**Product**
A left multi-grip myoelectric hand on its own forearm socket, medium adult size, for people with a below-elbow amputation. Limb-fitting clinics order it from our catalogue and fit it to each wearer. We expect 300 a year.

**Why**
Wearers want to carry bags, pick up small things and hold a key or a glass with one hand, without lending the other to every step.

**What it must do**
- Form power, tripod, key and hook grips from two muscle signals.
- Tripod grip: 35 N.
- Hold a 2 kg object in any position.
- Carry 32 kg in a hook grip, and keep any grip with the power off.
- Take 90 kg on the knuckles when the wearer pushes up from a chair.
- Close the fingers within 1 s; bring the thumb across within 1.5 s.
- Let the other hand turn the wrist 150° each way and bend it 25° each way; it stays as set.
- Come off and go on without tools, but never by a pull alone.
- Let the wearer change grips on the hand itself and read the choice.

**Limits**
- Palm base to middle fingertip: 180 mm at most. Palm, without thumb: 85 mm wide at most.
- Complete, with socket and battery: 1.1 kg at most.
- One charge lasts 14 hours and 500 grips.
- Three years of such days.
- Indoors and outdoors, with splashes and sweat; no immersion.

**Must fit**
- First wearer: limb 104 mm long from the elbow's epicondyles, 74 mm wide over them, 58 mm above them. Others differ.
- Wrist ring of the 50 mm lamination size, 23 mm high.
- Charger: 9 V, 1 A, 5.5 × 2.1 mm plug.

**Our shop**
Lathes, three- and five-axis mills, grinding, sheet-metal work, polymer printers, rubber and plastics presses, a laminating room and electronics assembly. Regular suppliers cast, forge, extrude, heat-treat, plate, wind springs and make boards.

The designer's answer:

**What the brief means in newtons**

- Hook grip: 32 kg is 314 N, or 78 N a finger. Round a 19 mm handle the lever is about 41 mm, so each knuckle must hold 3.2 N m without current.
- Tripod grip: index and middle finger share 35 N against the thumb. Their pads act at levers of 78 and 86 mm, so each knuckle needs about 1.4 N m.
- Chair push: 90 kg is 883 N, or 221 N a knuckle.
- A 2 kg object shared by five digits puts 3.9 N on each.

**1. Six drives that lock themselves**

Each finger has its own motor and the thumb has two, one to flex it and one to swing it across the palm. Holding without power needs either a brake on each motor or a gear that can't be driven backwards. I choose worms, which need no extra part or current.

The finger motors lie in the back of the palm. In the fingers, a 42 mm motor, 15 mm of worm drive and 3 mm to the next joint would stretch the first segment from 31 to 60 mm, and the hand from 157 to 184 mm. That breaks the limit. A lead screw pulling on a 7 mm arm is the alternative, but its arm shrinks to 71% at both ends of a 90° travel, and grip torque is the scarcest thing here. A worm wheel gives the same torque at every angle.

**2. A worm set inside a knuckle**

All six drives share one worm set: module 0.4, one start, 24 teeth, centres 7.2 mm apart.

- Locking: a 1.26 mm lead on a 4.8 mm pitch diameter gives 4.8°. With 25° flanks it locks above a friction of 0.076. The chosen grease gives about 0.11 at rest.
- Tooth load: the thumb's stall puts 1.67 N m / 4.8 mm = 348 N on the teeth, and the hook load puts 667 N. The wheel is throated, so that its teeth bear along a line. By estimate a stall still presses them with more than 1 GPa, which rules out bronze. The wheel is case-hardened 16MnCr5; the worm is hardened O1.
- Thrust: the worm floats on its cross pin. Thrust goes to a 3 × 8 mm ball bearing, backed by the gearmotor's screwed-in nose, or to the nose bush's flange, never to the gearhead's shaft.

**3. What each drive gives**

The motor gives 4.6 mN m per ampere, and the worm set passes on 0.42 of its power.

- Finger, 768:1, 1.2 A: 5.5 mN m × 768 × 0.8 × 0.42 = 1.42 N m, at 117°/s unloaded. The gearhead carries 0.14 of its 0.2 N m.
- Thumb flexion, 1,152:1, 1 A: 1.67 N m, about 24 N at 70 mm. In a tripod grip the fingers close on a thumb that stands locked, since 35 N there asks 2.45 N m.
- Thumb rotation, 1,296:1, 0.6 A: 1.08 N m at 69°/s. In line with its gearhead, this motor would end 43 mm from the palm's middle, where the palm ends at about 35. A 16:54 spur pair folds it back alongside. A 14:56 pair would fit the same centres and give 1.28 N m, but on nearly empty cells the thumb's swing would take 1.6 s, 0.1 s too long.

**4. Fingers that curl with one motor**

Two steel link plates, 30 mm between pins, cross from the knuckle to the back of the fingertip segment. As the knuckle turns 90°, the middle joint turns about 100°. A second motor per finger has no room, and a tendon would need a return spring that works against the grip.

The first segment is stainless steel. The hook load puts 3.2 N m / 4.45 mm = 719 N on its drive pin. Half of that presses the smaller pin hole with 360 / (2 × 2.05) = 88 MPa, too much for nylon. The segment's sculpted outside and inner channel suit investment casting at 1,200 a year. Fingertip segments are printed PA12 with bonded rubber pads.

**5. A wrist that turns, bends and lets go**

- Release: twelve 3 mm balls hold the hand, 26 N each from the straight pull of the hook load. A push-button catch would be simpler, but a bag handle could press it. Here a cam ring frees the balls only while the wrist is held against a stop past its last click. A pull alone does nothing.
- Turning: six sprung balls in 24 flutes give 15° clicks to 165° each way, and hold 2.7 N m. A 2 kg object 45 mm off the axis asks 0.9. With the wrist bent 30° and the object 130 mm beyond the hinge, it hangs about 104 mm off and asks 2.0.
- Bending: a rocker tilts on two 4 mm pins and locks at −30°, 0 and 30°. With the wrist straight, the hook load hangs about 40 mm to the palm side of the hinge and puts 314 N × 40 mm / (2 × 10.5 mm) = 600 N on each 3 mm lock pin. Pulling the collar back 3 mm frees them.

**6. A socket for one elbow**

The socket's wings spring over the epicondyles and hang on the elbow. Laminating over a cast would work, but each wearer would need electrode seats and insert holes set by hand. Printing takes all of them from the wearer's measurements. Six M3 screws join socket and forearm, 52 N each from the straight pull of the hook load; a flange takes the push.

**7. Power and leads**

Five digits that close and open at 0.35 A each for 1.5 s, and stall for half a second at 5.8 A together, use about 5.5 A s a grip. Five hundred grips take 0.8 Ah, and electronics and electrodes take 80 mA × 14 h = 1.1 Ah. Two lithium cells of 2.2 Ah cover this when new.

Four wires pass through the wrist's neck, close to the bending axis, from a coaxial plug that lets the wrist turn. Motor leads run through the palm; fingertip sensor leads pass through the knuckles. An oval button and an electronic-paper strip change and show the grip.

**Making 300 a year**

- Knuckles, chassis, platform, yoke, rocker and thumb carrier: milled 7075. Finger seats are reamed in a jig, because the fingers fan out.
- Worms, pins and bushes: turned. Hard pieces are ground on their working diameters.
- Worm wheels: turned with their throat, then toothed with a fine ball cutter. This is slow, so only the arc in use has teeth.
- Covers, forearm, collar and socket: printed PA12. This volume doesn't carry injection moulds, and the forearm differs for each wearer.
- Glove, bellows and pads: pressed rubber, over cores.
- Bought: motors, gearheads, thrust bearings, balls, coaxial plug, cells, electrodes, force sensors, display and fasteners.

**Assembly and service**

1. Build each finger's worm on its motor and screw it into its knuckle. Lower the wheel into mesh, then add segment, pivot and drive pin.
2. Add fingertips and links.
3. Build the wrist with its springs and cam ring, stake the balls in, thread the wires and screw on the platform.
4. Mount the rotation drive, the thumb, and the chassis with its fingers.
5. Fit the main board, plug in the leads, close the covers, pull on the glove and bond the bellows.
6. Fit out the forearm, clamp the coupling with its ring nut, and push the hand on.

For service, a four-pin key undoes the ring nut. The bellows is cut off and renewed.

**Check against the brief**

The changes named below are not yet in the model: it still has the present motors, thrust bearings, battery and open knuckles.

- Four grips, choice shown on the hand: provided, except the firmware that reads the two muscle signals, which must be written before release; to be tested with wearers.
- Tripod 35 N: missed. It is 34.7 N at the pads' middle and 32 N toward the tips, with the worms running. From rest I expect about 28 N, and 28 × 1.1 / 1.2 = 25.7 N on nearly empty cells, since at 6 V a finger motor stalls at 1.1 A. Before release, the finger motors must give 35 / 25.7 = 1.36 times the torque at 6 V, at the same speed, and the grip must be measured from rest. Whether such a motor fits the palm, and what it asks of teeth and supply, has to be worked out.
- 2 kg object: to be tested. Shared by five digits, it asks 0.34 N m of a finger's rated 0.39, but in some positions it hangs on friction or on fewer digits.
- Hook 32 kg: missed on paper. The worm's thrust is 667 N against the bearing's static rating of 590 N. Before release, each finger's worm needs a thrust bearing with a static rating well above 667 N; whether the knuckle has room for it, and whether the teeth bear 667 N in bending, has to be worked out. A proof load must then show whether it survives, and whether the socket stays on the elbow.
- Grip without power: to be tested. Friction at rest is 1.5 times what locking needs.
- 90 kg push: to be tested. The hinge pins see 35 MPa in shear, but the push passes some 8 mm behind the hinge, so it also loads the wrist lock.
- Speed: met only unloaded: at 7.4 V, 0.77 s for the fingers and 1.09 s for the thumb's swing. On nearly empty cells, at 6 V, the fingers take 0.77 × 7.4 / 6 = 0.95 s and the swing 1.09 × 7.4 / 6 = 1.34 s, so close to their limits that both must be timed too. At the 0.35 A of part 7, a 6 V / 1.1 A = 5.5 Ω motor loses 1.9 V, and the fingers take 0.77 × 7.4 / 5.5 = 1.04 s at 7.4 V, and 0.77 × 7.4 / 4.1 = 1.39 s at 6 V. If the true running current is that high, the motors must be faster.
- Wrist: range met, 165° and 30° each way. Its hold against turning is to be tested: 2.7 N m by estimate, against 2.0 from a 2 kg object with the wrist bent.
- Removal: no tools, and no release by a pull; to be tested under load.
- Length 157 of 180 mm, palm width 75 of 85 mm: met.
- Mass: met by estimate. The budget is 920 g, and a sum over the pieces gives about 970 g with wire, of 1,100 allowed. The changes must fit in the 130 g left.
- One charge: 1.9 of 2.2 Ah by estimate; to be tested. Over three years' 1,100 charges the cells will fall short once below 1.9 / 2.2 = 86% of their capacity, so a larger pack or planned renewal must be settled.
- Three years, 550,000 grips: to be tested. There is no overload clutch, so teeth take every stall.
- Splashes and sweat: to be tested. The glove sheds water, but the finger joints are open, and the worms and wheels inside can rust. They need a seal or a coating before release.
- Limb: met, by a socket 104 mm deep, 74 wide over the epicondyles and 58 above them.
- Wrist ring: 23 mm high, as asked; its 45 mm outside must be checked against the 50 mm size's drawing.
- Charger: the plug fits; whether the pack charges fully on 9 V, 0.6 above full cells, has to be worked out.

design.py (build123d, millimetres) builds the pieces and their assembly, and ends with product, the parts list, where each made piece names the folder of its shop programs. Its other words: bodies: what moves as one, the first standing still; joins: how the copies of a body hold; joints: a tree, each at 0 in the pose drawn; stops: copies that meet at the end of a range; loops: pins that close a linkage; couples: gears, screws, belts and cables; followers: pushed along until they touch; springs: their two ends; order: each copy with the way it comes from, and how far; show: about six seconds of the product at work; stands: false if it is held, hung or bolted down; mounted: what a wall, door or bench holds; slings: cloth or cord fast to two bodies; bends: pressed aside as the other moves; yearly: how many are made in a year; spec: the ratings, loads, sizes and flows of such a product; drives: what moves each axis; tools: tool points with their payload; harnesses: wires and cables with their ends, holds and runs, cut to length; tolerances: datums, sizes and fits that matter, by piece. Part 1 of 4:

FILE: design.py
"""Left multi-grip myoelectric hand with six worm drives, a lockable quick-disconnect wrist and a forearm socket.

Hand frame: origin in the middle of the palm's base, X to the fingertips, Y to the thumb, Z out of the palm.
Knuckle frame: the same directions, origin on that digit's pivot. Turned pieces lie along their X axis.
"""
import math
from functools import cache

from build123d import *


AXIS_HEIGHT = 48.2

# ---- Worm set, common to the six drives
# The mesh is as large as the knuckle's dome allows: hence hard, unlike steels, and no bronze.
# The wheel is throated, so that its teeth wrap the worm and bear along a line. Each pair is run in, in its own housing.
MODULE, WHEEL_TEETH, BACKLASH, FLANK = 0.4, 24, 0.05, 25
WHEEL_W, WHEEL_RIM_D, THROAT_R, WHEEL_FLOAT = 3.75, 10.8, 3.0, 0.05  # the end play keeps the throat over the worm
WHEEL_GAPS = range(9, 23)  # counted from the notch: only the arc that meets the worm in any of the six drives has teeth
WORM_PD = 4.8  # lead angle under 5 degrees: it holds a grip without current
LEAD = math.pi * MODULE
THROAT_D = MODULE * (WHEEL_TEETH + 2)
CENTRES = (MODULE * WHEEL_TEETH + WORM_PD) / 2
WORM_REAR, WORM_THREAD, WORM_TIP, WORM_NOSE_D = -12.6, (-3.2, 1.6), 3.1, 1.6
WORM_PIN_X, WORM_PIN_D, WORM_SLOT, WORM_SOCKET = -5.0, 0.8, (1.5, 0.95), 8.9  # cross pin, its slot, and the depth of the bore for the shaft
WORM_PIN_FREE = 0.85  # an ISO 8750 coiled pin before it is driven in
WORM_BORE, NOSE_BUSH_D, NOSE_SEAT, NOSE_FLANGE = 6.0, 2.5, (2.15, 3.2), (3.8, 0.45)  # the flange takes the worm's forward thrust, 32 MPa at a stall
BEARING_D, BEARING_BORE, BEARING_SEAT = 8.0, 3.0, (-10.0, -6.5)  # thrust bearing F3-8M, 590 N static: a stall gives half of that, a hook load at rest 1.1 times
SEAT_D, SEAT_ENDS, MOTOR_NOSE = 8.5, (-9.4, -6.2), -12.8  # bore for the rear bush; where it and the bearing's room end
MOTOR_D, MOTOR_FACE, MOTOR_THREAD, FINE_PITCH, SHAFT_D = 10.0, -15.0, 9.0, 0.5, 2.0
FINGER_MOTOR_L, THUMB_MOTOR_L, GEARHEAD_L, SWING_MOTOR_L = 42.0, 45.0, 16.0, 29.0
DRIVE_PIN_W, DRIVE_PIN_END_D, DRIVE_PIN_R = 2.5, 2.0, 4.45  # across its square, its round end, and its radius on the wheel
DRIVE_PIN_X, CARRIER_PIN_X = (-6.3, -4.2, 6.3), (-5.0, 0.0, 3.6)  # round end, shoulder and square end
PIN_D, BUSH_D, RUN, PRESS = 3.0, 4.0, 0.03, 0.02  # pivots, their bushes, running play and interference
BUSH_L, BUSH_FLANGE, BUSH_SUNK = 1.7, (5.0, 0.4), 0.3  # a bush is pressed home on its flange, which lies in a recess
SPINDLE_BUSH_L, SPINDLE_FLANGE = 2.4, (5.0, 0.5)
SCREW_SEAT = 0.94  # a pin ends this far under its countersunk screw's head

# ---- Fingers: pivot (x, y, z), fan, roll, and how much longer than the little finger's the distal segment is
FINGERS = {"index": ((89.3, 16.3, -1.5), -0.5, 1, 6), "middle": ((88.7, -0.9, -2.5), -4, -1.5, 10),
           "ring": ((86.5, -17.8, -1.5), -8, -3.5, 6), "little": ((83.2, -34.6, 0.5), -12.5, -5, 0)}
PROXIMAL_L, LINK_L = 31.0, 30.0
LINK_ROOT = (-7.0, 6.0)  # the link's pin in the knuckle
LINK_END = (-6.6, -5.3)  # the link's pin in the distal segment
FINGER_POSE, FINGER_TRAVEL = 29, (20, 110)  # the line of a proximal segment's pivots against X
DOME_R, DOME_X, KNUCKLE_REAR, KNUCKLE_TOP, SPIGOT_D, FORK_REAR = 6.2, -1.8, -10.0, 10.0, 11.0, -4.9
SLOT_W, SLOT_FLOOR, SLOT_REAR, CHEEK_W, CHEEK_R, CHEEK_REAR, FORK_GAP = WHEEL_W + WHEEL_FLOAT, -5.35, -5.6, 8.0, 3.1, -5.0, 8.5
EAR_R, EAR_W, TIP_EAR_R, TIP_EAR_W, PIN_HEAD_D, LINK_HEAD_D = 4.3, 13.4, 3.0, 12.0, 5.5, 4.5
KNUCKLE_SCREW_Z, SENSOR_WAY, SENSOR_WAY_D = 0.8, (3.15, 3.1), 2.0
LEAD_WAY, LEAD_WAY_D = (-3.5, -2.3), 2.8  # a notch in each finger's seat passes the leads that are taped to its motor
DRIVE_PIN_ANGLE = -52  # on the proximal segment
LINK_T, LINK_Y, LINK_EYE_R, LINK_ARCH, LINK_SLOT = 0.91, 0.55, 2.4, 2.4, 3.2
PROXIMAL_ROWS = [(-5, -6.7, 6.7, -10.4, 7, -3, 0, 2.6, 9, 9), (1, -6.8, 6.8, -11.2, 7, -3, 0, 2.6, 9, 9), (6, -6.5, 6.5, -12, 7, -3, 0, 2.5, 9, 9),
                 (12, -6, 6, -12.3, 7, -3, 0, 2.5, 9, 9), (17, -6, 6, -11.6, 7, -3, 0, 2.8, 9, 9), (22, -6, 6, -10, 7, -3, 0, 3.2, 9, 9)]
DISTAL_BASE = [(-12, -5.4, 5.4, -11.2, 3.5, -3, 0, 3.2, 5, 5), (-5, -5.7, 5.7, -10.6, 3.8, -3, 0, 3, 5, 5), (3, -5.8, 5.8, -9.5, 3.4, -3, 0, 2.6, 4, 4)]
DISTAL_TIP = [(9, -5.3, 5.3, -8.1, 1.6, -2.8, 0, 2.4, 2.6, 2.6), (13, -5.4, 5.4, -6.7, 2.4, -1.8, 0, 2.4, 2.5, 2.5), (18.5, -5.7, 5.7, -4.3, 4.6, 0, 0, 2.4, 2.5, 2.5),
              (23, -5.4, 5.4, -2.3, 4.9, 1, 0, 2.4, 2.5, 2.5), (26.5, -4.2, 4.2, -0.7, 3.9, 1.4, 0, 2.3, 2.3, 2.3), (28.3, -2.6, 2.6, 0.4, 2.8, 1.5, 0, 2.1, 2.1, 2.1),
              (29, -0.9, 0.9, 1.1, 1.9, 1.5, 0, 2, 2, 2)]
SENSOR_SEAT, SENSOR_D, SENSOR_T = ((21.5, -1.1), (14, -3.3)), 5.0, 0.3
TIP_RIB_W, TIP_RIB_H = 5.4, 2.8  # a rib inside the pad stiffens the nail and carries the sensor
PAD_WEB = TIP_RIB_W + 2  # between the two hollows of a tip pad; it covers the rib and stands on the sensor

# ---- Palm. Rows: x, y0, y1, z0, z1, widest z, crest y, fullness of the back, ulnar and thumb quarters, bow along the knuckles' arc
PALM_ROWS = [(0, -24, 24, -24, 24, 0, 0, 2, 2, 2, 0), (3.5, -24.6, 24.3, -24, 24.7, 0, 0, 2, 2, 2, 0), (6.5, -26.6, 26.8, -23.7, 26.4, 0.5, 1, 2.1, 2, 2.1, 0),
             (10, -30.4, 30.4, -23.3, 28, 1, 4, 2.3, 2, 2.3, 0), (15, -33.6, 32.2, -22.8, 29, 1.5, 7, 2.5, 2, 2.4, 0), (24, -36.4, 32.4, -22.4, 29, 2, 9, 2.7, 2, 2.4, 0),
             (36, -39, 32.4, -22.6, 27.5, 2, 10, 2.8, 2, 2.4, 0), (51, -41, 32.7, -22.4, 23.5, 2, 10, 2.9, 2.1, 2.4, 2), (62, -41.8, 31, -21.4, 20, 2, 8, 3, 2.5, 2.6, 5),
             (72, -42.2, 28.3, -19.3, 15.4, 1.5, 3, 3.3, 3.2, 3.2, 8), (77, -42.2, 26.4, -17.2, 11.4, 1, -3, 3.5, 4, 3.8, 8), (81, -40.8, 23.4, -14, 9.4, 0.5, -8, 3.5, 4.5, 4.2, 8),
             (85, -36, 19, -9, 7, 0, -8, 3.5, 4.5, 4.2, 0)]
GLOVE_T, COVER_T, GLOVE_START, SEAM_Z, COVER_FRONT = 1.2, 1.3, 2.7, -0.8, -8.7
GLOVE_EDGE = [(60, -52), (63.5, -42), (67.8, -30), (71.2, -17), (73, 0), (72.2, 20), (72.2, 40)]
GRIP_RIBS = [[(21.5, -22.9), (26.3, -27.3), (30.6, -31.2)], [(21, -17.8), (26.5, -22.7), (32.5, -28.7), (36.7, -33.3)], [(22.2, -11), (29.8, -20.2), (37.6, -29), (42.5, -34.6)],
             [(29, -11), (35.7, -21.8), (43.5, -29.9), (47.7, -35.4)], [(36, -10.5), (41.6, -22.5), (48.7, -29.8), (52.4, -35.6)], [(41.5, -8), (46.8, -22.2), (53.7, -29.3), (57, -35)],
             [(46.3, -5), (51.6, -22), (58, -28), (61.7, -33.6)], [(51.5, 0), (50.6, -9.6), (55.6, -20.7), (61.9, -25.9), (65.4, -29.8)],
             [(56, 5), (54.6, -9), (59.4, -19.2), (64.5, -22.2), (67.4, -23.8)], [(60.5, 10), (58.6, -8), (63.2, -16.5), (68.8, -18.6)],
             [(64.5, 14), (62.6, -5), (65.5, -11.5), (69.8, -13.4)], [(68.3, 17), (66.6, 0), (68, -5.5), (70.6, -7.6)]]
GRIP_BEAD = [(19.8, -9), (18.6, -16.5), (19.6, -24.6), (25.7, -31.4), (37, -35.6), (49, -37.8), (57, -37.2), (63.5, -35.3)]
RIB_R, BEAD_R, KNUCKLE_SWELLS = 1.0, 0.7, (0, 0, 1.7, 2.1)
BUTTON_AT, BUTTON_TURN, BUTTON_L, BUTTON_W = (44, -6.7), -4, 46.5, 16.6
BUTTON_LEDGE, BUTTON_TRAVEL, SWITCH_H, SWITCH_GAP = -18.9, 0.7, 1.6, 0.3  # a B3U-1000P, which closes in 0.15 to 0.25 of the 0.4 left
FOAM, FOAM_Y, FOAM_FITTED = (10, 2.8), 5.4, 2.1  # return pads of 3 mm foam, squeezed by 30 %
DISPLAY_AT, DISPLAY_TURN, DISPLAY_L, DISPLAY_W = (39.5, -1), -2, 41, 11.4

# ---- Thumb
SWING_AXIS, SWING_POSE, SWING_TRAVEL = (17.0, 10.0), 48, (25, 100)  # (y, z) of the rotation axis; angles from Y toward Z
THUMB_PIVOT, THUMB_POSE, THUMB_TRAVEL = (24.8, 21.3), 65, (65, -10)  # (x, radius) of the flexion pivot; angles against X
THUMB_ROWS = [(9, -8.6, 8.6, -16.9, 0.8, -7.5, 0, 2.8, 2.4, 2.4), (22, -9.2, 9.2, -17, 2.2, -7, 0, 2.2, 2.2, 2.2), (34, -9, 9, -17, 2.2, -7, 0, 2.1, 2.2, 2.2),
              (50, -8.2, 8.2, -17, 1.4, -7, 0, 2.1, 2.3, 2.3), (61, -7.8, 7.8, -17, 0.6, -7, 0, 2.2, 2.3, 2.3), (65, -7.6, 7.6, -16.3, 0.5, -7, 0, 2.3, 2.3, 2.3),
              (73, -7.2, 7.2, -13.3, -0.7, -7, 0, 2.6, 2.5, 2.5), (77.5, -6.5, 6.5, -11.5, -3.7, -7.8, 0, 2.7, 2.7, 2.7), (80.2, -5, 5, -10.1, -6.8, -8.6, 0, 2.7, 2.7, 2.7),
              (81, -3.2, 3.2, -9.4, -8.4, -8.9, 0, 2.4, 2.4, 2.4)]
THUMB_PAD_EDGE = [(76.5, -11.6), (75, -9.2), (72, -7.5), (64, -5.9), (55, -8.5), (44, -10.2), (35.5, -8.6), (30.5, -4.3), (29.5, 5)]
THUMB_PAD_T, LIGHT_X = 1.3, 31.0
STOP_PAST, STOP_PIN_D, STOP_PIN_R, STOP_LUG = 2, 2.0, 5.5, (3.2, 6.3)  # metal stops meet this many degrees past each end of travel; a lug's length and reach
THUMB_LEDGE, THUMB_LAND = -7.8, (-8.2, -4.4)  # room for the carrier's horns on the thumb knuckle, and the land that one meets
THUMB_REAR, THUMB_LUG, THUMB_SCREW_Y, THUMB_SENSOR = -38.0, (-12.3, -13.7), 5.5, (70.0, -2.6)
SLEEVE_BORE, MOTOR_ROOM_R = 10.4, 5.6  # the thumb's housing bears on the knuckle's sleeve, and both stay clear of the gearmotor
THUMB_LEADS_R = 8.3  # the leads wind round the sleeve, from its side to the thumb's back
# Bellows folds: radius from the rotation axis, x0, x1, half widths toward the palm and away from it, lean
# Pulled flat, the wall is 49 to 59 long from foot to cuff: all round, at least 4 more than any pose of the thumb spans.
BELLOWS_FOLDS = [(-7, 8, 53, 23, 13, 0), (1, 7, 54.5, 25, 14, 0), (5, 6.2, 54, 25.2, 13.5, 0), (8, 5.5, 51, 24.6, 13, 0), (12.8, 4, 52, 25.6, 17, 0), (16, 9.5, 48, 20, 10.3, 0),
                 (19, 4.5, 49.5, 22, 16.5, 0), (22, 10.2, 40, 15, 9.6, 0), (25.2, 5.5, 44.5, 18.5, 14.5, -2), (28.8, 10.8, 37, 11.8, 9.2, -2), (33, 9, 40.5, 14.5, 13, -3),
                 (38, 12.5, 38.2, 11.8, 10.8, -5), (44, 16, 39.2, 10.5, 10.5, -9)]
BELLOWS_T, CUFF_Z = 1.0, 40.0

# ---- Wrist
COLLAR_X, COLLAR_R, COLLAR_RIBS = (-19.0, -2.0), 25.0, 26
HINGE_X, WRIST_TILT, HINGE_PIN_D, WRIST_ROOM_R = -17.0, 30, 4.0, 28.7
LOCK_R, LOCK_TRAVEL, LOCK_RING, LOCK_RING_X = 10.5, 3.0, (17.0, 21.6), (-9.7, -3.3)
NECK_D, ROCKER_W, WRIST_PCD, WIRE_BORE = 16.0, 17.0, 10.6, 4.0
YOKE_X, YOKE_R, SPRING_Z, SPRING_D = (-24.0, -20.5), 21.4, 19.3, 3.0
SPRING_POCKET, LOCK_SPRING, DETENT_SPRING = 2.0, (0.35, 14.8), (0.6, 7.0)  # wire and fitted length
DOME_SCREWS = [(12, 4.6), (-12, -4.6)]
YOKE_SCREWS = [(y, z) for y in (-6, 6) for z in (-11, 11)]
BARREL_R, BARREL_BORE_R, BARREL_X = 16.0, 14.0, (-39.0, -31.0)
BALL_D, BALLS, BALL_X, DETENT_X, DETENTS = 3.0, 12, -35.0, -26.5, 24
DETENT_ANGLES = (0, 45, 135, 180, 225, 315)  # at 24 N each they hold 2.7 N m, three times what 2 kg in the palm asks
BALL_MOUTH, DETENT_MOUTH, COUPLING_LEAD = 2.9, 2.6, (1.9, 0.7)  # the holes' mouths as staked; length and rise of the 20 degree lead-in
DOG_D, DOG_L, DOG_R, CAM_DOG_D, CAM_DOG_L, CAM_DOG_R = 5.0, 5.0, 12.3, 3.0, 12.0, 11.0
CAM_TURN, WRIST_TURN = 180 / BALLS, 175.3  # the dogs meet at 160 degrees; the last click, at 165, is still locked, and the stop lies short of the next
CAM_SPRING, CAM_SPRING_Y, CAM_WINDOW = (3.5, 0.6, 11.0), 9.8, (5.6, 1.8)  # diameter, wire and fitted length; width and depth of each half of its window
LATCH_R, LATCH_D, LATCH_STEM_D, LATCH_X, LATCH_DROP, LATCH_SPRING = 8.6, 3.0, 1.6, (-30.9, -27.9), 1.2, (0.3, 3.3)
DETENT_FLOOR, DETENT_BALL_Y, COAX_X, PLUG_X = 6.7, 14.83, -25.0, -49.0
CAM_X, CAM_BORE_R, CAM_POCKET_R, CAM_POCKET_D = (-39.3, -31.1), 6.5, 15.68, 5.56
COUPLING_R, COUPLING_X = 18.5, (-45.0, -42.0)
FLANGE_R, FLANGE_X, KEY_D, KEY_X = 19.9, (-31.0, -27.3), 2.5, -29.4  # the coupling's flange, and the pin that keys it to the ring
NUT_THREAD, NUT_PITCH, NUT_L, NUT_NOTCH, RING_BORE_R, RING_RELIEF = 41.0, 0.75, 3.0, (2.5, 0.8), 20.1, (-28.5, -27.0)
RING_R, RING_X, RING_STEP = 22.5, (-42.0, -19.0), (-32.5, 20.9)  # lamination ring of the 50 mm size, 23 high

# ---- Forearm, printed to each wearer's length and girth: (x, radius); its own Z points at the switch panel
ARM_LINE = [(-23.5, 25), (-48, 26.4), (-73, 28), (-108, 31), (-143, 34.3), (-180, 37.5), (-210, 42), (-240, 46)]
ARM_TURN, ARM_COVER_T, ARM_CORE_T = -28, 2.4, 1.7
FRONT_COVER_EDGE = [(-66, 32), (-70, 27.7), (-90, 21.2), (-120, 9.9), (-144, -2), (-176, -25), (-190, -42)]
REAR_COVER_EDGE = [(-93, 34), (-97, 30), (-113, 22.6), (-139, 9), (-163, -0.5), (-185, -1), (-225, 8)]
TEARDROP_X, TEARDROP_TURN, TEARDROP_RIM, COVER_LIP = (-50.5, -132), 137, 3.0, (2.5, 1.2)
PANEL_X, PANEL_L, PANEL_W, PANEL_Z, PANEL_SLOPE, SWITCH_X, JACK_X = -133, 52, 19, 32.6, 5, 16, -1
BATTERY_X, SOCKET_X, ELECTRODE_X, ELECTRODE_Y = (-142.0, -72.0), -164.0, -222.0, 28.0
RIM_SCREWS, RIM_BAND, RIM_FLANGE, RIM_SCREW_R, RIM_INSERT_R = range(0, 360, 60), 16.0, 2.5, 44.3, 40.4  # six M3 carry a hook load, the flange a push
# Supracondylar socket for a stump of 104 mm; a prosthetist sets these rows from the wearer's cast. Rows: x, half width, half height, wall.
# It is 74 wide over the epicondyles and 58 above them: its two wings spring over the elbow and hang on it
SOCKET_ROWS = [(-300, 32, 41, 3.5), (-290, 29, 40, 3.5), (-280, 33, 40, 3.5), (-268, 37, 39, 3.5), (-252, 34.5, 37.5, 3.5), (-236, 29.6, 34.8, 3), (ELECTRODE_X, ELECTRODE_Y + 0.6, 33.6, 2.2),
               (-208, 28, 32, 2.2), (-185, 24.5, 27, 2.2), (-173, 19, 21, 2.2), (-167, 12, 13, 2.2), (SOCKET_X, 4, 4, 2.2)]
SOCKET_BRIM = [(-246, 50), (-249, 34), (-257, 25), (-271, 23.5), (-286, 23), (-296, 13), (-296, -3), (-287, -17), (-278, -31), (-274, -50)]  # low before the elbow, so that it bends

# ---- Frame
PLATFORM_X, WALL_X, DECK_Z = (8.5, 12.0), (25.5, 29.5), (2.0, 4.0)
PILLARS, BLOCK_SCREWS, BLOCK_LUG_T = [(-9.5, 15), (-7, -15.9)], [(6, 11), (17.8, -4)], 2.7  # (y, z)
PILOT, BLOCK_DOWELS, DOWEL_D = (3.5, 1.0), [(5.5, 7.3), (19, 1.5)], 2.0  # a pilot on each pillar locates the chassis, two dowels the worm block
SPINDLE_X, PLATE_SEAT_Y, PLATE_SCREWS = (14.5, 40.5), -14.2, [(-9.75, 7.5), (-9.75, -8)]  # the gear plate is screwed to the platform's edge
SWING_X, SPUR_MODULE, PINION_TEETH, SPUR_TEETH, GEAR_PLATE_T = 20.0, 0.3, 16, 54, 1.9
SPUR_PLAY = 0.05  # on the centres, for the scatter of the motor's and the gearhead's seats
SPUR_CENTRES = SPUR_MODULE * (PINION_TEETH + SPUR_TEETH) / 2 + SPUR_PLAY
BOSS_X = SWING_X - SLOT_W / 2 - SPINDLE_FLANGE[1]
BOND_PLAY = 0.02  # for retaining compound, under the spur gears and round the block's dowels
CARRIER_X, POST_X, POST_Z, PILLAR_EAR_Z, TIE_EAR_X = (21.9, 35.65), (36.2, 41.5), 14.4, 18.0, 27.8
SPUR_W, SPUR_BACKLASH, GEAR_COVER_T, GEAR_COVER_SCREWS = 2.0, 0.02, 3.9, [(-6.4, -12.6), (3, 10.9)]
BAR_Z, RIB_Z, LEDGE_Z, RIBS = (-10.0, 5.5), -4.5, 0.4, [((29, 10), (76, 8.3)), ((29, -3.2), (74.5, -8)), ((31, -16.7), (71.5, -24.1))]
BOARD_Z, BOARD_T, BOARD_SCREWS = 5.5, 1.0, [(34.5, -17.3), (48, -5.2)]
BOARD_OUTLINE = [(31, -31), (58, -31), (58, 23), (42.5, 23), (42.5, 6.5), (31, 6.5)]
PLUGS = {"J1": (54.7, 16.5), "J2": (54.7, 2), "J3": (54.7, -12.5), "J4": (54.7, -24.5), "J5": (47.55, 4.5), "J6": (48.6, 17), "J7": (40.35, -0.7), "J8": (34.3, -25.6)}
WRIST_NETS, BACK_NETS = ["VBAT", "GND", "OPEN", "CLOSE"], ["+3V3", "GND", "SDA", "SCL", "BUTTON", "GND"]
BUTTON_BOARD, BUTTON_BOARD_Z, BUTTON_SCREW_Y, BUTTON_PADS_Y = (10, 29), -17.2, 11.5, -3.4
BACK_SCREWS = [(27.5, 6.5, -18.3), (68, 8.6, -13), (64, -22.7, -13)]  # x, y and the chassis's face
PALM_SCREWS, COVER_GRIP = [(10.25, -3, 19.8), (68, 8.6, 4), (68, -7.3, 4)], 2.0


def polar(r, angle):
    return r * math.cos(math.radians(angle)), r * math.sin(math.radians(angle))


def curl(angle):
    """Turns X toward Z, as a finger closes."""
    return Rot(0, -angle, 0)


def side(point, y=0):
    return Pos(point[0], y, point[1])


def aim(at, way):
    """The place of a standard part whose Z points that way."""
    return Plane(at, z_dir=way).location


def drive_nets(n):
    """The pins of a drive's plug: motor and encoder, then the force sensor of a digit and the thumb's light."""
    return [f"M{n}A", f"M{n}B", "+3V3", "GND", f"ENC{n}A", f"ENC{n}B"] + ["+3V3", f"FORCE{n}"] * (n < 6) + ["LED", "GND"] * (n == 5)


def four_bar(angle):
    """The places of link and distal segment with the proximal segment at that angle."""
    root, joint, end = complex(*LINK_ROOT), complex(*polar(PROXIMAL_L, angle)), complex(*LINK_END)
    span = joint - root
    along = (LINK_L ** 2 - abs(end) ** 2 + abs(span) ** 2) / (2 * abs(span))
    link = span / abs(span) * complex(along, -math.sqrt(LINK_L ** 2 - along ** 2))
    turn = lambda c: math.degrees(math.atan2(c.imag, c.real))
    return side(LINK_ROOT) * curl(turn(link)), Pos(joint.real, 0, joint.imag) * curl(turn((link - span) / end))


PX, NX, PY, NY, PZ, NZ = (1, 0, 0), (-1, 0, 0), (0, 1, 0), (0, -1, 0), (0, 0, 1), (0, 0, -1)
ACROSS = Rot(0, 0, 90)  # lays a turned piece along Y
KNUCKLES = [Pos(*at) * Rot(0, 0, fan) * Rot(roll, 0, 0) for at, fan, roll, _ in FINGERS.values()]
SEATS = [Pos(*at) * Rot(0, 0, fan) for at, fan, *_ in FINGERS.values()]
CARRIER = Pos(0, *SWING_AXIS) * Rot(SWING_POSE - 90, 0, 0)
THUMB_KNUCKLE = CARRIER * side(THUMB_PIVOT) * curl(THUMB_POSE - 180)
THUMB = THUMB_KNUCKLE * Rot(0, 0, 180)
SWING_DRIVE = Pos(SWING_X, *SWING_AXIS) * ACROSS
BUTTON = Pos(*BUTTON_AT) * Rot(0, 0, BUTTON_TURN)
DISPLAY = Plane.XZ.location * Pos(*DISPLAY_AT) * Rot(0, 0, DISPLAY_TURN)
DISPLAY_BED = Pos(DISPLAY_AT[0], -37.1, DISPLAY_AT[1]) * Rot(0, 0, -9.5) * Plane.XZ.location * Rot(0, 0, DISPLAY_TURN)
WRIST_SCREWS = [polar(WRIST_PCD / 2, 30 + 120 * k) for k in range(3)]
PLATE_THREADS = [(SWING_X + u, PLATE_SEAT_Y, SWING_AXIS[1] - CENTRES + v) for u, v in PLATE_SCREWS]
ARM = Rot(ARM_TURN, 0, 0)
PANEL = Pos(PANEL_X, 0, PANEL_Z) * Rot(0, PANEL_SLOPE, 0)


# ---------------------------------------------------------------- Features that many pieces share
def outline(*runs):
    """A face from corners (x, y), corners with a radius (x, y, r) and lists of points that a smooth curve passes."""
    edges, ends = [], []
    for run in runs:
        if isinstance(run, list):
            edges.append(Edge.make_spline([Vector(p) for p in run]))
        ends.append((run[0], run[-1]) if isinstance(run, list) else (run[:2], run[:2]))
    edges += [Edge.make_line(a[1], b[0]) for a, b in zip(ends, ends[1:] + ends[:1]) if a[1] != b[0]]
    face = Face(Wire(edges))
    for x, y, r in (run for run in runs if isinstance(run, tuple) and len(run) == 3):
        face = face.fillet_2d(r, [face.vertices().sort_by_distance((x, y, 0))[0]])
    return face


def prism(face, axis, start, end):
    """A face drawn in (y, z), (x, z) or (x, y), run from start to end along X, Y or Z."""
    plane, way = {"X": (Plane.YZ, PX), "Y": (Plane.XZ, PY), "Z": (Plane.XY, PZ)}[axis]
    return Solid.extrude(Pos(Vector(way) * start) * (plane * face), Vector(way) * (end - start))


def block(x0, x1, y0, y1, z0, z1):
    return Solid.make_box(x1 - x0, y1 - y0, z1 - z0, Plane((x0, y0, z0)))


def rod(d, at, way, length):
    return Solid.make_cylinder(d / 2, length, Plane(at, z_dir=way))


def turned(*profile):
    """A profile of (x, radius) revolved about X."""
    return Solid.revolve(outline(*profile), 360, Axis.X)


def stadium(length, width):
    """A slot-shaped face about the origin."""
    x, r = (length - width) / 2, width / 2
    return Face(Wire([Edge.make_line((-x, -r), (x, -r)), Edge.make_three_point_arc((x, -r), (x + r, 0), (x, r)),
                      Edge.make_line((x, r), (-x, r)), Edge.make_three_point_arc((-x, r), (-x - r, 0), (-x, -r))]))


def remove(*tools):
    for tool in tools:
        add(tool, mode=Mode.SUBTRACT)


def hole(d, at, way, depth, sink=0.0, point=False):
    """A hole from at, with a 90 degree countersink of diameter sink, and the drill's point if it is blind."""
    r = d / 2
    mouth = [(0, sink / 2), (sink / 2 - r, r)] if sink else [(0, r)]
    remove(aim(at, way) * curl(90) * turned((0, 0), *mouth, (depth, r), (depth + 0.6 * r * point, 0)))


COARSE = {1.6: 0.35, 2: 0.4, 2.5: 0.45, 3: 0.5}


def tapped(d, at, way, depth):
    """A blind thread, drilled two pitches deeper."""
    hole(d - COARSE[d], at, way, depth + 2 * COARSE[d], point=True)
    hole(d, at, way, depth)


def teeth(module, count, backlash, flank=20):
    """An involute gear's outline, with a tooth on its first axis."""
    pitch, base = module * count / 2, module * count / 2 * math.cos(math.radians(flank))
    tip, root = pitch + module, pitch - 1.25 * module
    involute = lambda r: math.tan(math.acos(base / r)) - math.acos(base / r)
    half = lambda r: math.degrees((math.pi * module / 2 - backlash) / (2 * pitch) + involute(pitch) - involute(max(r, base)))
    low, edges = max(base, root), []
    for k in range(count):
        a, b = 360 * k / count, 360 * (k + 1) / count
        for s in (-1, 1):
            edges.append(Edge.make_three_point_arc(*(polar(r, a + s * half(r)) for r in (low, (low + tip) / 2, tip))))
            if base > root:
                edges.append(Edge.make_line(polar(root, a + s * half(root)), polar(low, a + s * half(low))))
        edges.append(Edge.make_line(polar(tip, a - half(tip)), polar(tip, a + half(tip))))
        edges.append(Edge.make_line(polar(root, a + half(root)), polar(root, b - half(root))))
    return Face(Wire(edges))


# ---------------------------------------------------------------- Sculpted bodies
def evened(rows, count):
    """Rows at even steps, on curves that pass the given ones without overshooting."""
    steps = [math.hypot(b[0] - a[0], max(abs(v - u) for u, v in zip(a[1:5], b[1:5]))) for a, b in zip(rows, rows[1:])]
    rates = [[(v - u) / h for u, v in zip(a, b)] for a, b, h in zip(rows, rows[1:], steps)]
    slopes = [rates[0], *([2 * p * q / (p + q) if p * q > 0 else 0 for p, q in zip(a, b)] for a, b in zip(rates, rates[1:])), rates[-1]]
    out = []
    for i in range(count):
        s, k = i * sum(steps) / (count - 1), 0
        while k < len(steps) - 1 and s > steps[k]:
            s, k = s - steps[k], k + 1
        t, h = s / steps[k], steps[k]
        out.append([(1 + 2 * t) * (1 - t) ** 2 * a + t * (1 - t) ** 2 * h * p + t * t * (3 - 2 * t) * b + t * t * (t - 1) * h * q
                    for a, b, p, q in zip(rows[k], rows[k + 1], slopes[k], slopes[k + 1])])
    return out


def section(x, y0, y1, z0, z1, mid, crest, n_back, n_low, n_high, bow=0):
    """Four quarters of superellipses round X; bow draws the little finger's side back."""
    points = []
    for k in range(24):
        c, s = polar(1, 15 * k + 270)
        n, centre, high = (n_back, (y0 + y1) / 2, z0 - mid) if s < 0 else (n_high if c > 0 else n_low, crest, z1 - mid)
        reach = (abs(c) ** n + abs(s) ** n) ** (-1 / n)
        y = centre + ((y1 if c > 0 else y0) - centre) * abs(c) * reach
        points.append(Vector(x - bow * (max(20 - y, 0) / 62) ** 2.6, y, mid + high * abs(s) * reach))
    return Wire([Edge.make_spline(points, periodic=True, parameters=list(range(25)))])


def sculpted(rows, wall=0.0, count=20):
    """A smooth solid through rows, or the same with wall taken off all round."""
    rows, wires = evened(rows, count), []
    for k, row in enumerate(rows):
        a, b = rows[max(k - 1, 0)], rows[min(k + 1, count - 1)]
        sizes = [row[i] + wall * min(math.hypot(1, (b[i] - a[i]) / (b[0] - a[0])), 1.4) * (1 if i % 2 else -1) for i in range(1, 5)]
        wires.append(section(row[0], *sizes, *row[5:]))
    return Solid.make_loft(wires)


@cache
def palm(wall=0.0):
    return sculpted(PALM_ROWS, wall, 26)


@cache
def thumb(wall=0.0):
    return sculpted(THUMB_ROWS[:-3] if wall else THUMB_ROWS, wall, 16 if wall else 30)


@cache
def fingertip(longer):
    return sculpted(DISTAL_BASE + [(row[0] + longer, *row[1:]) for row in DISTAL_TIP], count=28)


@cache
def folds(wall=0.0):
    """The bellows' body in the carrier's frame, or the same with wall taken off all round."""
    fine, wires, spots = evened(BELLOWS_FOLDS, 600), [], [polar(1, 30 * k) for k in range(12)]
    for r, *sizes, lean in evened(BELLOWS_FOLDS, 60):
        close = [(sizes, wall)] + [(row[1:], math.sqrt(wall ** 2 - (row[0] - r) ** 2)) for row in fine if abs(row[0] - r) < wall]
        x0, x1, near, far = (inward * max(inward * row[k] + reach for row, reach in close) for k, inward in enumerate((1, -1, -1, -1)))
        ring = Edge.make_spline([Vector(c * (x1 - x0) / 2, s * (near + far) / 2) for c, s in spots], periodic=True, parameters=list(range(13)))
        wires.append(Pos((x0 + x1) / 2, (far - near) / 2, r) * curl(lean) * Wire([ring]))
    return Solid.make_loft(wires)


def forearm(outer, inner=None):
    """The forearm between two depths under its outside."""
    skin = [(x, r - outer) for x, r in ARM_LINE]
    return turned(skin, *([(ARM_LINE[-1][0], 0), (ARM_LINE[0][0], 0)] if inner is None else [[(x, r - inner) for x, r in ARM_LINE[::-1]]]))


def knuckle_line(x, reach=7.0):
    """Corners, from the thumb's side on, of the line that crosses each knuckle at its own x."""
    ends = [(reach, -7), (7, -7), (7, -7), (7, -reach - 0.65)]
    return [tuple((seat * Pos(x, y)).position)[:2] for seat, pair in zip(SEATS, ends) for y in pair]


def before_knuckles(x):
    return prism(outline(*knuckle_line(x, 20), (110, -55), (110, 37)), "Z", -30, 30)


# ---------------------------------------------------------------- Fingers
def worm_bores():
    """From the rear: the gearmotor's thread, the rear bush's seat, room for bearing and worm, and the nose bush's seat"""
    for d, end in ((MOTOR_THREAD, -12), (SEAT_D, SEAT_ENDS[0]), (SEAT_D - 0.2, SEAT_ENDS[1]), (WORM_BORE, NOSE_SEAT[0]), (NOSE_BUSH_D, NOSE_SEAT[1]),
                   (NOSE_BUSH_D - 0.1, NOSE_SEAT[1] + 0.5)):
        hole(d, (MOTOR_FACE, 0, -CENTRES), PX, end - MOTOR_FACE)


def bush_seats(play=0.0):
    hole(BUSH_D + play, (0, -7, 0), PY, 14)
    for s in (-1, 1):
        hole(BUSH_FLANGE[0] + 0.1 + play, (0, s * CHEEK_W / 2, 0), (0, -s, 0), BUSH_SUNK)


def drive_pin_seat(place):
    """A broached square through the fork's +Y ear, and a reamed hole in the other"""
    half = DRIVE_PIN_W / 2
    remove(place * block(-half, half, 0, 8, -half, half))
    hole(DRIVE_PIN_END_D, place.position, NY, 8)


def knuckle_head(*webs, ledge=-5.7):
    """The cheeks that carry the pivot, with room beside them for the fork and between them for the wheel."""
    remove(block(FORK_REAR, 6, -7, 7, -4.4, 2.8), block(FORK_REAR, 6, CHEEK_W / 2, 7, ledge, 2.8), block(FORK_REAR, 6, -7, -CHEEK_W / 2, ledge, 2.8))
    for web in (outline((CHEEK_REAR, -4.5), (1.7, -4.5), (1.7, 0), (CHEEK_REAR, 2.3)), *webs):
        add(prism(web, "Y", -CHEEK_W / 2, CHEEK_W / 2))
    add(rod(2 * CHEEK_R, (0, -CHEEK_W / 2, 0), PY, CHEEK_W))
    remove(block(SLOT_REAR, 6, -SLOT_W / 2, SLOT_W / 2, SLOT_FLOOR, 12))
    bush_seats()
    worm_bores()


def dome(rear):
    add(rod(2 * DOME_R, (rear, 0, -CENTRES), PX, DOME_X - rear))
    add(Solid.make_sphere(DOME_R, Plane((DOME_X, 0, -CENTRES), z_dir=PX), 0, 90))


def make_knuckle():
    with BuildPart() as knuckle:
        dome(KNUCKLE_REAR)
        post = outline((KNUCKLE_REAR, -CENTRES), (FORK_REAR, -CENTRES), (FORK_REAR, 3.3), (-3.2, 4.9, 2), (-3.2, KNUCKLE_TOP, 3.8), (KNUCKLE_REAR, KNUCKLE_TOP, 1))
        add(prism(post, "Y", -TIP_EAR_W / 2, TIP_EAR_W / 2))
        r = (SPIGOT_D - RUN) / 2
        add(Pos(0, 0, -CENTRES) * turned((MOTOR_FACE, 0), (MOTOR_FACE, r - 0.3), (MOTOR_FACE + 0.3, r), (KNUCKLE_REAR, r), (KNUCKLE_REAR, 0)))
        knuckle_head(outline((CHEEK_REAR, 0), (0, 0), (-2.3, 1.9), (CHEEK_REAR, 2.4)))
        remove(rod(2.6, (-3.57, -5, 2.5), PY, 10), block(-11, 0, -LINK_SLOT / 2, LINK_SLOT / 2, 3.2, 12))
        for s in (-1, 1):
            hole(PIN_D, (LINK_ROOT[0], s * TIP_EAR_W / 2, LINK_ROOT[1]), (0, -s, 0), 6, sink=4.6)
        hole(2.5, (KNUCKLE_REAR, 0, KNUCKLE_SCREW_Z), PX, 5)
        hole(SENSOR_WAY_D, (KNUCKLE_REAR, *SENSOR_WAY), PX, 6.2)
    return knuckle.part


def proximal_blank():
    """The proximal segment's outside, before its channel and windows."""
    with BuildPart() as blank:
        with BuildSketch(Plane.XZ):
            add(outline([(0.5, 3.6), (4, 0.9), (7.4, -1.5), (12, -2.2), (18.5, -1.4), (21.5, -0.6)], (21.5, -6.5), (20.3, -9.5), (20, -14), (1.2, -14),
                        [(1.2, -10), (1.1, -8), (0.4, -5.8), (-2.2, -3.4)]))
        extrude(amount=8, both=True)
        add(sculpted(PROXIMAL_ROWS, count=10), mode=Mode.INTERSECT)
        add(rod(2 * EAR_R, (0, -EAR_W / 2 - 0.2, 0), PY, EAR_W + 0.4))
        add(prism(outline((20.5, -0.8), (30.2, 2.85), (32.1, -2.75), (22.6, -6.6), (20.5, -4.6)), "Y", -TIP_EAR_W / 2 - 0.1, TIP_EAR_W / 2 + 0.1))
        add(rod(2 * TIP_EAR_R, (PROXIMAL_L, -TIP_EAR_W / 2 - 0.1, 0), PY, TIP_EAR_W + 0.2))
    return blank.part


def proximal_channel():
    half = FORK_GAP / 2
    roofs = [(-8, -8.2, half, 3.4), (2, -9.8, half, 3.4), (7, -10.4, 2.2, 1.6), (14, -10.3, 2.2, 1.6), (19, -9.3, half, 3.4), (38, -7.5, half, 3.4)]
    faces = [Plane.YZ.offset(x) * outline((-half, 14), (-half, -3.5), (-y, z, r), (y, z, r), (half, -3.5), (half, 14)) for x, z, y, r in roofs]
    return Solid.make_loft([face.outer_wire() for face in faces], ruled=True)


def proximal_window():
    return prism(outline((4.2, -5.8, 1.8), (4.2, -9.7, 2.1), (12.5, -10.6, 12), (18.2, -9.8, 1.9), (18.2, -6.2, 1.7)), "Y", -9, 9)


def make_proximal():
    with BuildPart() as proximal:
        add(proximal_blank())
        remove(proximal_channel(), proximal_window())
        for s in (-1, 1):
            hole(PIN_D, (0, s * (EAR_W / 2 + 0.2), 0), (0, -s, 0), 4, sink=4.6 if s > 0 else PIN_HEAD_D + 0.1)
            hole(PIN_D, (PROXIMAL_L, s * (TIP_EAR_W / 2 + 0.1), 0), (0, -s, 0), 4, sink=4.6)
        drive_pin_seat(curl(DRIVE_PIN_ANGLE) * Pos(DRIVE_PIN_R, 0, 0))
    return proximal.part


def tip_rib():
    """What the distal segment keeps inside the pad"""
    front, rear = ((x, z + TIP_RIB_H) for x, z in SENSOR_SEAT)
    return prism(outline((5, -20), (5, 0.4), (*rear, 4), (*front, 1), (25, 0), (25, -20)), "Y", -TIP_RIB_W / 2, TIP_RIB_W / 2)


def pad_zone(longer):
    """What the soft pad takes of a fingertip."""
    edge = outline((31, -4), (25.6, -2), (25, 0), SENSOR_SEAT[0], [SENSOR_SEAT[1], (11, -3.6), (8.2, -2.4), (7.6, 0.5), (7.8, 3)], (7.8, 8), (31, 8))
    return Pos(longer, 0, 0) * (prism(edge, "Y", -8, 8) - tip_rib())


def sensor_place(longer):
    (x1, z1), (x0, z0) = SENSOR_SEAT
    return Pos((x0 + x1) / 2 + longer, 0, (z0 + z1) / 2 + TIP_RIB_H) * curl(math.degrees(math.atan2(z1 - z0, x1 - x0)))


def tip_sensor_room():
    return sensor_place(0) * block(-3, 3, -TIP_RIB_W / 2, TIP_RIB_W / 2, -0.1, SENSOR_T)

def distal(longer):
    with BuildPart() as segment:
        add(fingertip(longer))
        remove(pad_zone(longer))
        heel = outline((-14, -13), (-4.5, -13), (-5.2, -10.4), (-12.4, -5.2, 3.2), (-0.4, 4.2, 3), (5, 1.6), (9, 1.6), (9, 8), (-14, 8))
        relief = outline([(6.2, 5), (5.8, 0.8), (4.2, -2.5), (0.5, -5.9), (-5.5, -10.2)], (-14, -13), (-14, 5))
        remove(prism(heel, "Y", -8, 8), prism(relief, "Y", CHEEK_W / 2, 8), prism(relief, "Y", -8, -CHEEK_W / 2))
        remove(prism(outline((-14, 6), (3, 6), (3, -1.8), (-3.2, -6.2), (-4.8, -13), (-14, -13)), "Y", -LINK_SLOT / 2 - 0.1, LINK_SLOT / 2 + 0.1))
        bush_seats(0.2)  # the bushes are bonded in, in line on a mandrel
        for s in (-1, 1):
            hole(PIN_D + 0.15, (LINK_END[0], s * CHEEK_W / 2, LINK_END[1]), (0, -s, 0), 4, sink=4.7)
        way_out = outline((-6, 0.2), (-2.6, -3.9), (3, -5), (10.5 + longer, -5.8), (10.5 + longer, -3.8), (3, -3.2), (-1.6, -2.3), (-4.6, 1.6))
        tabs = outline((6, -5.5), (10.5, -5.3), (16, -1.4), (16, 1), (8.5, 1), (8.5, -3.5), (6, -3.5))
        remove(prism(way_out, "Y", 1, 3.2), Pos(longer, 0, 0) * prism(tabs, "Y", -0.8, 1.2))  # for the sensor's leads
    return segment.part


def make_distal_short():
    return distal(FINGERS["little"][3])


def make_distal():
    return distal(FINGERS["index"][3])


def make_distal_long():
    return distal(FINGERS["middle"][3])


def make_tip_pad():
    with BuildPart() as pad:
        add(fingertip(0))
        add(pad_zone(0), mode=Mode.INTERSECT)
        for s in (-1, 1):
            with BuildSketch(Plane.XZ.offset(s * PAD_WEB / 2)):
                with Locations((18.4, 0.6)):
                    Ellipse(6, 1.45, rotation=21)
            extrude(amount=8 * s, mode=Mode.SUBTRACT)
        remove(tip_sensor_room())
        remove(*(rod(0.8, (x, -6, z), PY, 12) for x, z in ((16.5, 4), (18.5, 4.7), (20.5, 4.95), (22.5, 5))))
    return pad.part


def link_outline():
    """Arched toward the palm, to pass over the worm wheel."""
    r, curve = LINK_EYE_R, lambda z: [Vector(x, z + LINK_ARCH * f) for x, f in ((0, 0), (4, 0.75), (9, 1), (16, 0.5), (23, -0.1), (LINK_L, 0))]
    return Face(Wire([Edge.make_spline(curve(r)), Edge.make_three_point_arc((LINK_L, r), (LINK_L + r, 0), (LINK_L, -r)),
                      Edge.make_spline(curve(-r)), Edge.make_three_point_arc((0, r), (-r, 0), (0, -r))]))


def make_link_plate():
    with BuildPart() as plate:
        extrude(link_outline(), LINK_T, dir=PZ)
        for x in (0, LINK_L):
            hole(PIN_D, (x, 0, 0), PZ, LINK_T)
    return plate.part


def saddle_outline():
    return outline((8.5, 0.6), (14, 0.2), (17.5, -0.6), (18.5, 1.5), (16.5, 5.2), (8.5, 5.7))


def make_link_saddle():
    """Spaces the two link plates and carries the grip pad."""
    with BuildPart() as saddle:
        add(prism(saddle_outline(), "Y", -3.8, 3.8))
        for y in (LINK_Y, -LINK_Y - LINK_T):
            remove(prism(link_outline(), "Y", y - 0.1, y + LINK_T + 0.1))
    return saddle.part


def make_link_pad():
    with BuildPart() as pad:
        add(prism(outline((6.8, 2.4), (8.2, 0.9), (13, 0.9), (16.2, 4.2), (16.2, 6.4), (13, 7, 12), (7.2, 6.6, 1.5)), "Y", -6, 6))
        add(prism(outline((-5.6, 0), (5.6, 0), (5.6, 7.2, 3), (-5.6, 7.2, 3)), "X", 5, 20), mode=Mode.INTERSECT)
        remove(prism(saddle_outline(), "Y", -3.8, 3.8))
        for k in range(4):
            remove(rod(0.8, (9 + 2 * k, -7, 6.95 - 0.09 * (k - 1.5) ** 2), PY, 14))
        for k in range(3):
            remove(*(rod(0.8, (7 + 2 * k, y, 0), (0.6, 0, 0.8), 9) for y in (-5.65, 5.65)))
    return pad.part


# ---------------------------------------------------------------- Thumb
def thumb_pad_zone():
    return prism(outline((75.5, -20), THUMB_PAD_EDGE, (86, 5), (86, -20)), "Y", -12, 12)


def thumb_core():
    """The part of the housing that lies under the pad, with a flat for the force sensor."""
    return thumb(THUMB_PAD_T) - block(63, 75, -9, 9, -2.6, 3)


def make_thumb_housing():
    with BuildPart() as housing:
        add(thumb())
        remove(thumb_pad_zone() - thumb_core())
        start, end = THUMB_ROWS[0][0], THUMB_MOTOR_L - MOTOR_FACE
        add(Pos(0, 0, -CENTRES) * turned((start, 0), (start, DOME_R + 0.5), (start + 0.4, DOME_R + 0.1), (0.3 - THUMB_REAR, DOME_R + 0.1), (0.3 - THUMB_REAR, MOTOR_ROOM_R), (end + 1, MOTOR_ROOM_R), (end + 1, 0)), mode=Mode.SUBTRACT)
        remove(block(start, -MOTOR_FACE, -3.1, 3.1, -15.6, -10))
        remove(prism(outline((-4.8, -9), (-4.8, -11.5), (-2.6, -15, 1), (2.6, -15, 1), (4.8, -11.5), (4.8, -9)), "X", 17, end + 4))  # room for the leads
        remove(prism(outline((start, 4), (start, 11), (15, 11), (18, 8), (18, 4)), "Z", -9, -5.6))
        remove(prism(outline((17, -5.6), (23, -5.6), (34, -12.8), (42, -12.8), (42, -15), (17, -15)), "Y", 0, 9) & rod(2 * THUMB_LEADS_R, (0, 0, -CENTRES), PX, end))
        hole(1.8, (THUMB_SENSOR[0] - 3.7, 0, -1), (-0.42, 0, -1), 11.5)
        remove(Pos(LIGHT_X, 0, 0) * prism(stadium(8.2, 3.2), "Z", -19, -14))
        for s in (-1, 1):
            hole(2.2, (-THUMB_LUG[0], s * (THUMB_SCREW_Y + 0.06), THUMB_LUG[1]), (0, -s, 0), 4, sink=4.6)
            hole(4.6, (-THUMB_LUG[0], s * (THUMB_SCREW_Y + 0.06), THUMB_LUG[1]), (0, s, 0), 5)
    return housing.part


def thumb_pad_blank():
    with BuildPart() as blank:
        add(thumb())
        add(Pos(45.5, 0, 1.55) * Rot(0, 3.2, 0) * prism(stadium(29, 7), "Z", -1, 0.4))
        for x, z in ((65, 0.6), (67.2, 0.5), (69.4, 0.2), (71.6, -0.2), (73.8, -0.9)):
            floor = [(y, z - drop) for y, drop in ((-7.6, 3.9), (-5.5, 2.3), (-3.5, 1.25), (0, 0.65), (3.5, 1.25), (5.5, 2.3), (7.6, 3.9))]
            remove(prism(outline(floor, (9, 3), (-9, 3)), "X", x - 0.55, x + 0.55))  # grip grooves that wrap round the tip
    return blank.part


def thumb_sensor_room():
    return side(THUMB_SENSOR) * rod(SENSOR_D + 1, (0, 0, -0.1), PZ, SENSOR_T + 0.1)


def make_thumb_pad():
    with BuildPart() as pad:
        add(thumb_pad_blank())
        add(thumb_pad_zone(), mode=Mode.INTERSECT)
        remove(thumb_core(), thumb_sensor_room())
    return pad.part


def bellows_room():
    """Its inside, and the hole in its sole. The sole turns in from the foot, and is bonded flat on the glove"""
    inside = folds(BELLOWS_T) & block(-10, 70, -40, 40, -20, CUFF_Z)
    return inside - CARRIER.inverse() * palm(-BELLOWS_T), CARRIER.inverse() * (thumb_opening(1.4) & palm(-BELLOWS_T - 0.25))


def make_bellows():
    with BuildPart() as bellows:
        add(folds())
        remove(*bellows_room(), CARRIER.inverse() * THUMB * thumb(), CARRIER.inverse() * palm())
    return bellows.part


# ---------------------------------------------------------------- Covers
def glove_zone():
    return prism(outline((GLOVE_START, -52), GLOVE_EDGE, (GLOVE_START, 40)), "Z", -35, 35)


def thumb_opening(less=0.0):
    return CARRIER * Pos(28 - less, -5.5 - less, 0) * prism(Face(Wire([Edge.make_ellipse(19.5 - less, 17.5 - less)])), "Z", -1, 30)


def on_palm(x, y, sunk=0.0, way=1):
    """The point of the glove's palm side (or back) over x, y, sunk into it."""
    hits = palm().find_intersection_points(Axis((x, y, 0), (0, 0, way)))
    point, normal = max(hits, key=lambda hit: way * hit[0].Z)
    return point - normal * sunk


def ridge(points, radius):
    """A round rib that follows the palm and tapers at its ends."""
    plan = Edge.make_spline([Vector(p) for p in points])
    count = round(plan.length / 5) + 3
    path, rings = Edge.make_spline([on_palm(*tuple(plan @ (k / (count - 1)))[:2], 0.2 * radius) for k in range(count)]), []
    for k in range(count):
        at, way = path @ (k / (count - 1)), path % (k / (count - 1))
        inward = Vector(at.X, -5, 0) - at
        rings.append(Wire.make_circle(radius * (0.6 if k in (0, count - 1) else 1), Plane(at, inward - way * inward.dot(way), way)))
    return Solid.make_loft(rings)


@cache
def glove_blank():
    """The glove's outside: the palm's body with its grip ribs, the bead round them and the swell round the button."""
    ribs = [ridge(points, RIB_R) for points in GRIP_RIBS] + [ridge(GRIP_BEAD, BEAD_R)]
    with BuildPart() as blank:
        add(palm())
        add(ribs)
        add(BUTTON * Solid.make_loft([(Pos(0, 0, z) * stadium(BUTTON_L + more, BUTTON_W + more)).outer_wire() for z, more in ((-18.5, 11), (-21.9, 1.8))]))
    return blank.part


def button_opening():
    return BUTTON * prism(stadium(BUTTON_L + 0.6, BUTTON_W + 0.6), "Z", -30, -15)


def display_opening():
    return DISPLAY * prism(stadium(DISPLAY_L + 0.2, DISPLAY_W + 0.2), "Z", 28, 50)


def make_glove():
    """Stretched over the wrist to go on, and held by its shape. It sheds splashes, but seals nothing: the knuckles are open."""
    with BuildPart() as glove:
        add(glove_blank())
        add(glove_zone(), mode=Mode.INTERSECT)
        remove(palm(GLOVE_T), button_opening(), display_opening(), thumb_opening())
    return glove.part


@cache
def cover_shell():
    """Both rigid covers as one: full size at the wrist and round the knuckles, a glove's thickness less between."""
    with BuildPart() as shell:
        add(palm(0.15))
        remove(glove_zone() - palm(GLOVE_T + 0.02))
        for place, rise in zip(KNUCKLES, KNUCKLE_SWELLS):
            add(place * Pos(0, 0, -CENTRES - rise) * turned((-16, 0), [(-16, 7), (-13, 7.9), (-10.4, 7.7), (-8.4, 6.6)], (-8.4, 0)))
        remove(before_knuckles(COVER_FRONT), palm(GLOVE_T + COVER_T) - before_knuckles(KNUCKLE_REAR + 0.2))
        remove(Solid.make_sphere(WRIST_ROOM_R, Plane((HINGE_X, 0, 0), z_dir=PX)))
        remove(prism(outline(*knuckle_line(KNUCKLE_REAR + 0.1, 6.5), *knuckle_line(MOTOR_FACE - 0.2, 6.5)[::-1]), "Z", BAR_Z[0] - 0.2, BAR_Z[1] + 0.2))
        for seat, place, (*_, roll, _) in zip(SEATS, KNUCKLES, FINGERS.values()):
            low, high = (math.sin(math.radians(roll)) * z for z in (CENTRES, -KNUCKLE_TOP))
            half = DOME_R + 0.25
            remove(seat * prism(outline((low - half, -CENTRES - half, half - 0.1), (low + half, -CENTRES - half, half - 0.1), (low + half, -CENTRES + 0.5), (max(low, high) + half, 0),
                                        (max(low, high) + half, KNUCKLE_TOP + 0.6), (min(low, high) - half, KNUCKLE_TOP + 0.6), (min(low, high) - half, 0), (low - half, -CENTRES + 0.5)), "X", -10.3, 0))
            remove(place * rod(SPIGOT_D + 0.4, (-20, 0, -CENTRES), PX, 10.2), place * block(-12.4, -8, -1.9, 1.9, 8, 16))
            remove(place * prism(outline((-8, 11), (-14, 12.8), (-15, 20), (-8, 20)), "Y", -6, 6))  # room for the link and its pad in a fist
    return shell.part


def cover_bosses(screws, way):
    for x, y, face in screws:
        head = face + way * (COVER_GRIP + 0.06)
        add(rod(6.4, (x, y, face), (0, 0, way), 16) & palm(GLOVE_T + 0.6))
        hole(2.3, (x, y, head), (0, 0, -way), 12, sink=4.6)
        hole(4.6, (x, y, head), (0, 0, way), 15)


def display_pocket():
    return DISPLAY_BED * prism(stadium(DISPLAY_L - 0.4, DISPLAY_W - 0.8), "Z", -6, 3)


def make_back_cover():
    with BuildPart() as cover:
        add(cover_shell())
        remove(block(-5, 95, -50, 50, SEAM_Z - 0.05, 40), display_pocket(), display_opening() & DISPLAY_BED * block(-25, 25, -9, 9, 0, 9))
        add(BUTTON * prism(stadium(BUTTON_L + 2.6, BUTTON_W + 2.6), "Z", -23, BUTTON_LEDGE) & palm(GLOVE_T + 0.6))
        remove(button_opening())
        cover_bosses(BACK_SCREWS, -1)
        for y in (-BUTTON_SCREW_Y, BUTTON_SCREW_Y):
            add(BUTTON * rod(5.6, (0, y, BUTTON_BOARD_Z), NZ, 6) & palm(GLOVE_T + 0.6))
            remove(BUTTON * rod(3, (0, y, BUTTON_BOARD_Z), NZ, 6))
    return cover.part


def make_palm_cover():
    with BuildPart() as cover:
        add(cover_shell())
        remove(block(-5, 95, -50, 50, -40, SEAM_Z + 0.05), thumb_opening(), block(11, 47, 12, 40, -5, 35), display_pocket(), display_opening() & DISPLAY_BED * block(-25, 25, -9, 9, 0, 9))
        cover_bosses(PALM_SCREWS, 1)
    return cover.part


def make_back_button():
    """A crowned cap, trapped by four tabs between cover and board; two foam pads push it back."""
    crown = lambda t: [(x, -15, 15, z + t, -10, -16, 0, 2.4, 2, 2) for x, z in ((-25, -22.3), (-20, -23.9), (-10, -24.6), (2, -24.6), (13, -23.7), (20, -22.7), (25, -21.3))]
    with BuildPart() as button:
        extrude(stadium(BUTTON_L, BUTTON_W).moved(Pos(0, 0, BUTTON_LEDGE)), 8, dir=NZ)
        add(sculpted(crown(0), count=12), mode=Mode.INTERSECT)
        remove(prism(stadium(BUTTON_L - 3, BUTTON_W - 3), "Z", -30, -18) & sculpted(crown(1), count=12))
        add(rod(3, (0, 0, BUTTON_BOARD_Z - SWITCH_H - SWITCH_GAP), NZ, 4.7))
        with PolarLocations(0, 2):
            add([block(x0, x1, BUTTON_W / 2 - 1.4, BUTTON_W / 2 + 1, BUTTON_LEDGE, BUTTON_BOARD_Z - BUTTON_TRAVEL) for x0, x1 in ((-12.7, -3.2), (3.2, 12.7))])
            add(block(-FOAM[0] / 2, FOAM[0] / 2, FOAM_Y - FOAM[1] / 2, BUTTON_W / 2 - 1.4, -23.6, BUTTON_BOARD_Z - FOAM_FITTED))
        remove(block(-BUTTON_L, 10.5 - BUTTON_L / 2, -BUTTON_W, BUTTON_W, BUTTON_LEDGE - 0.9, BUTTON_BOARD_Z))  # clears the frame
    return button.part


def make_display_window():
    with BuildPart() as window:
        add(DISPLAY * prism(stadium(DISPLAY_L, DISPLAY_W), "Z", 28, 50))
        add(DISPLAY_BED * block(-25, 25, -9, 9, 0, 9), mode=Mode.INTERSECT)
        add(palm(), mode=Mode.INTERSECT)
    return window.part


# ---------------------------------------------------------------- Collar and forearm
def make_collar():
    (rear, front), r = COLLAR_X, COLLAR_R
    middle = (rear + front) / 2
    with BuildPart() as collar:
        add(turned((rear, RING_R + 0.3), (rear, r - 1.2), (rear + 1.3, r), (middle - 3.5, r), (middle - 1.7, r - 0.9), (middle + 1.7, r - 0.9), (middle + 3.5, r), (front - 1.8, r),
                   (front, r - 1.7), (front, 20.6), (LOCK_RING_X[1], 20.6), (LOCK_RING_X[1], LOCK_RING[1] + 0.15), (rear + LOCK_TRAVEL + 1.2, LOCK_RING[1] + 0.15), (rear + LOCK_TRAVEL + 0.2, RING_R + 0.3)))
        with BuildSketch(Plane.YZ):
            with PolarLocations(r - 0.4, COLLAR_RIBS):
                Trapezoid(3.6, 1.8, 75, rotation=90)
        extrude(amount=rear - 1, mode=Mode.SUBTRACT)
    return collar.part
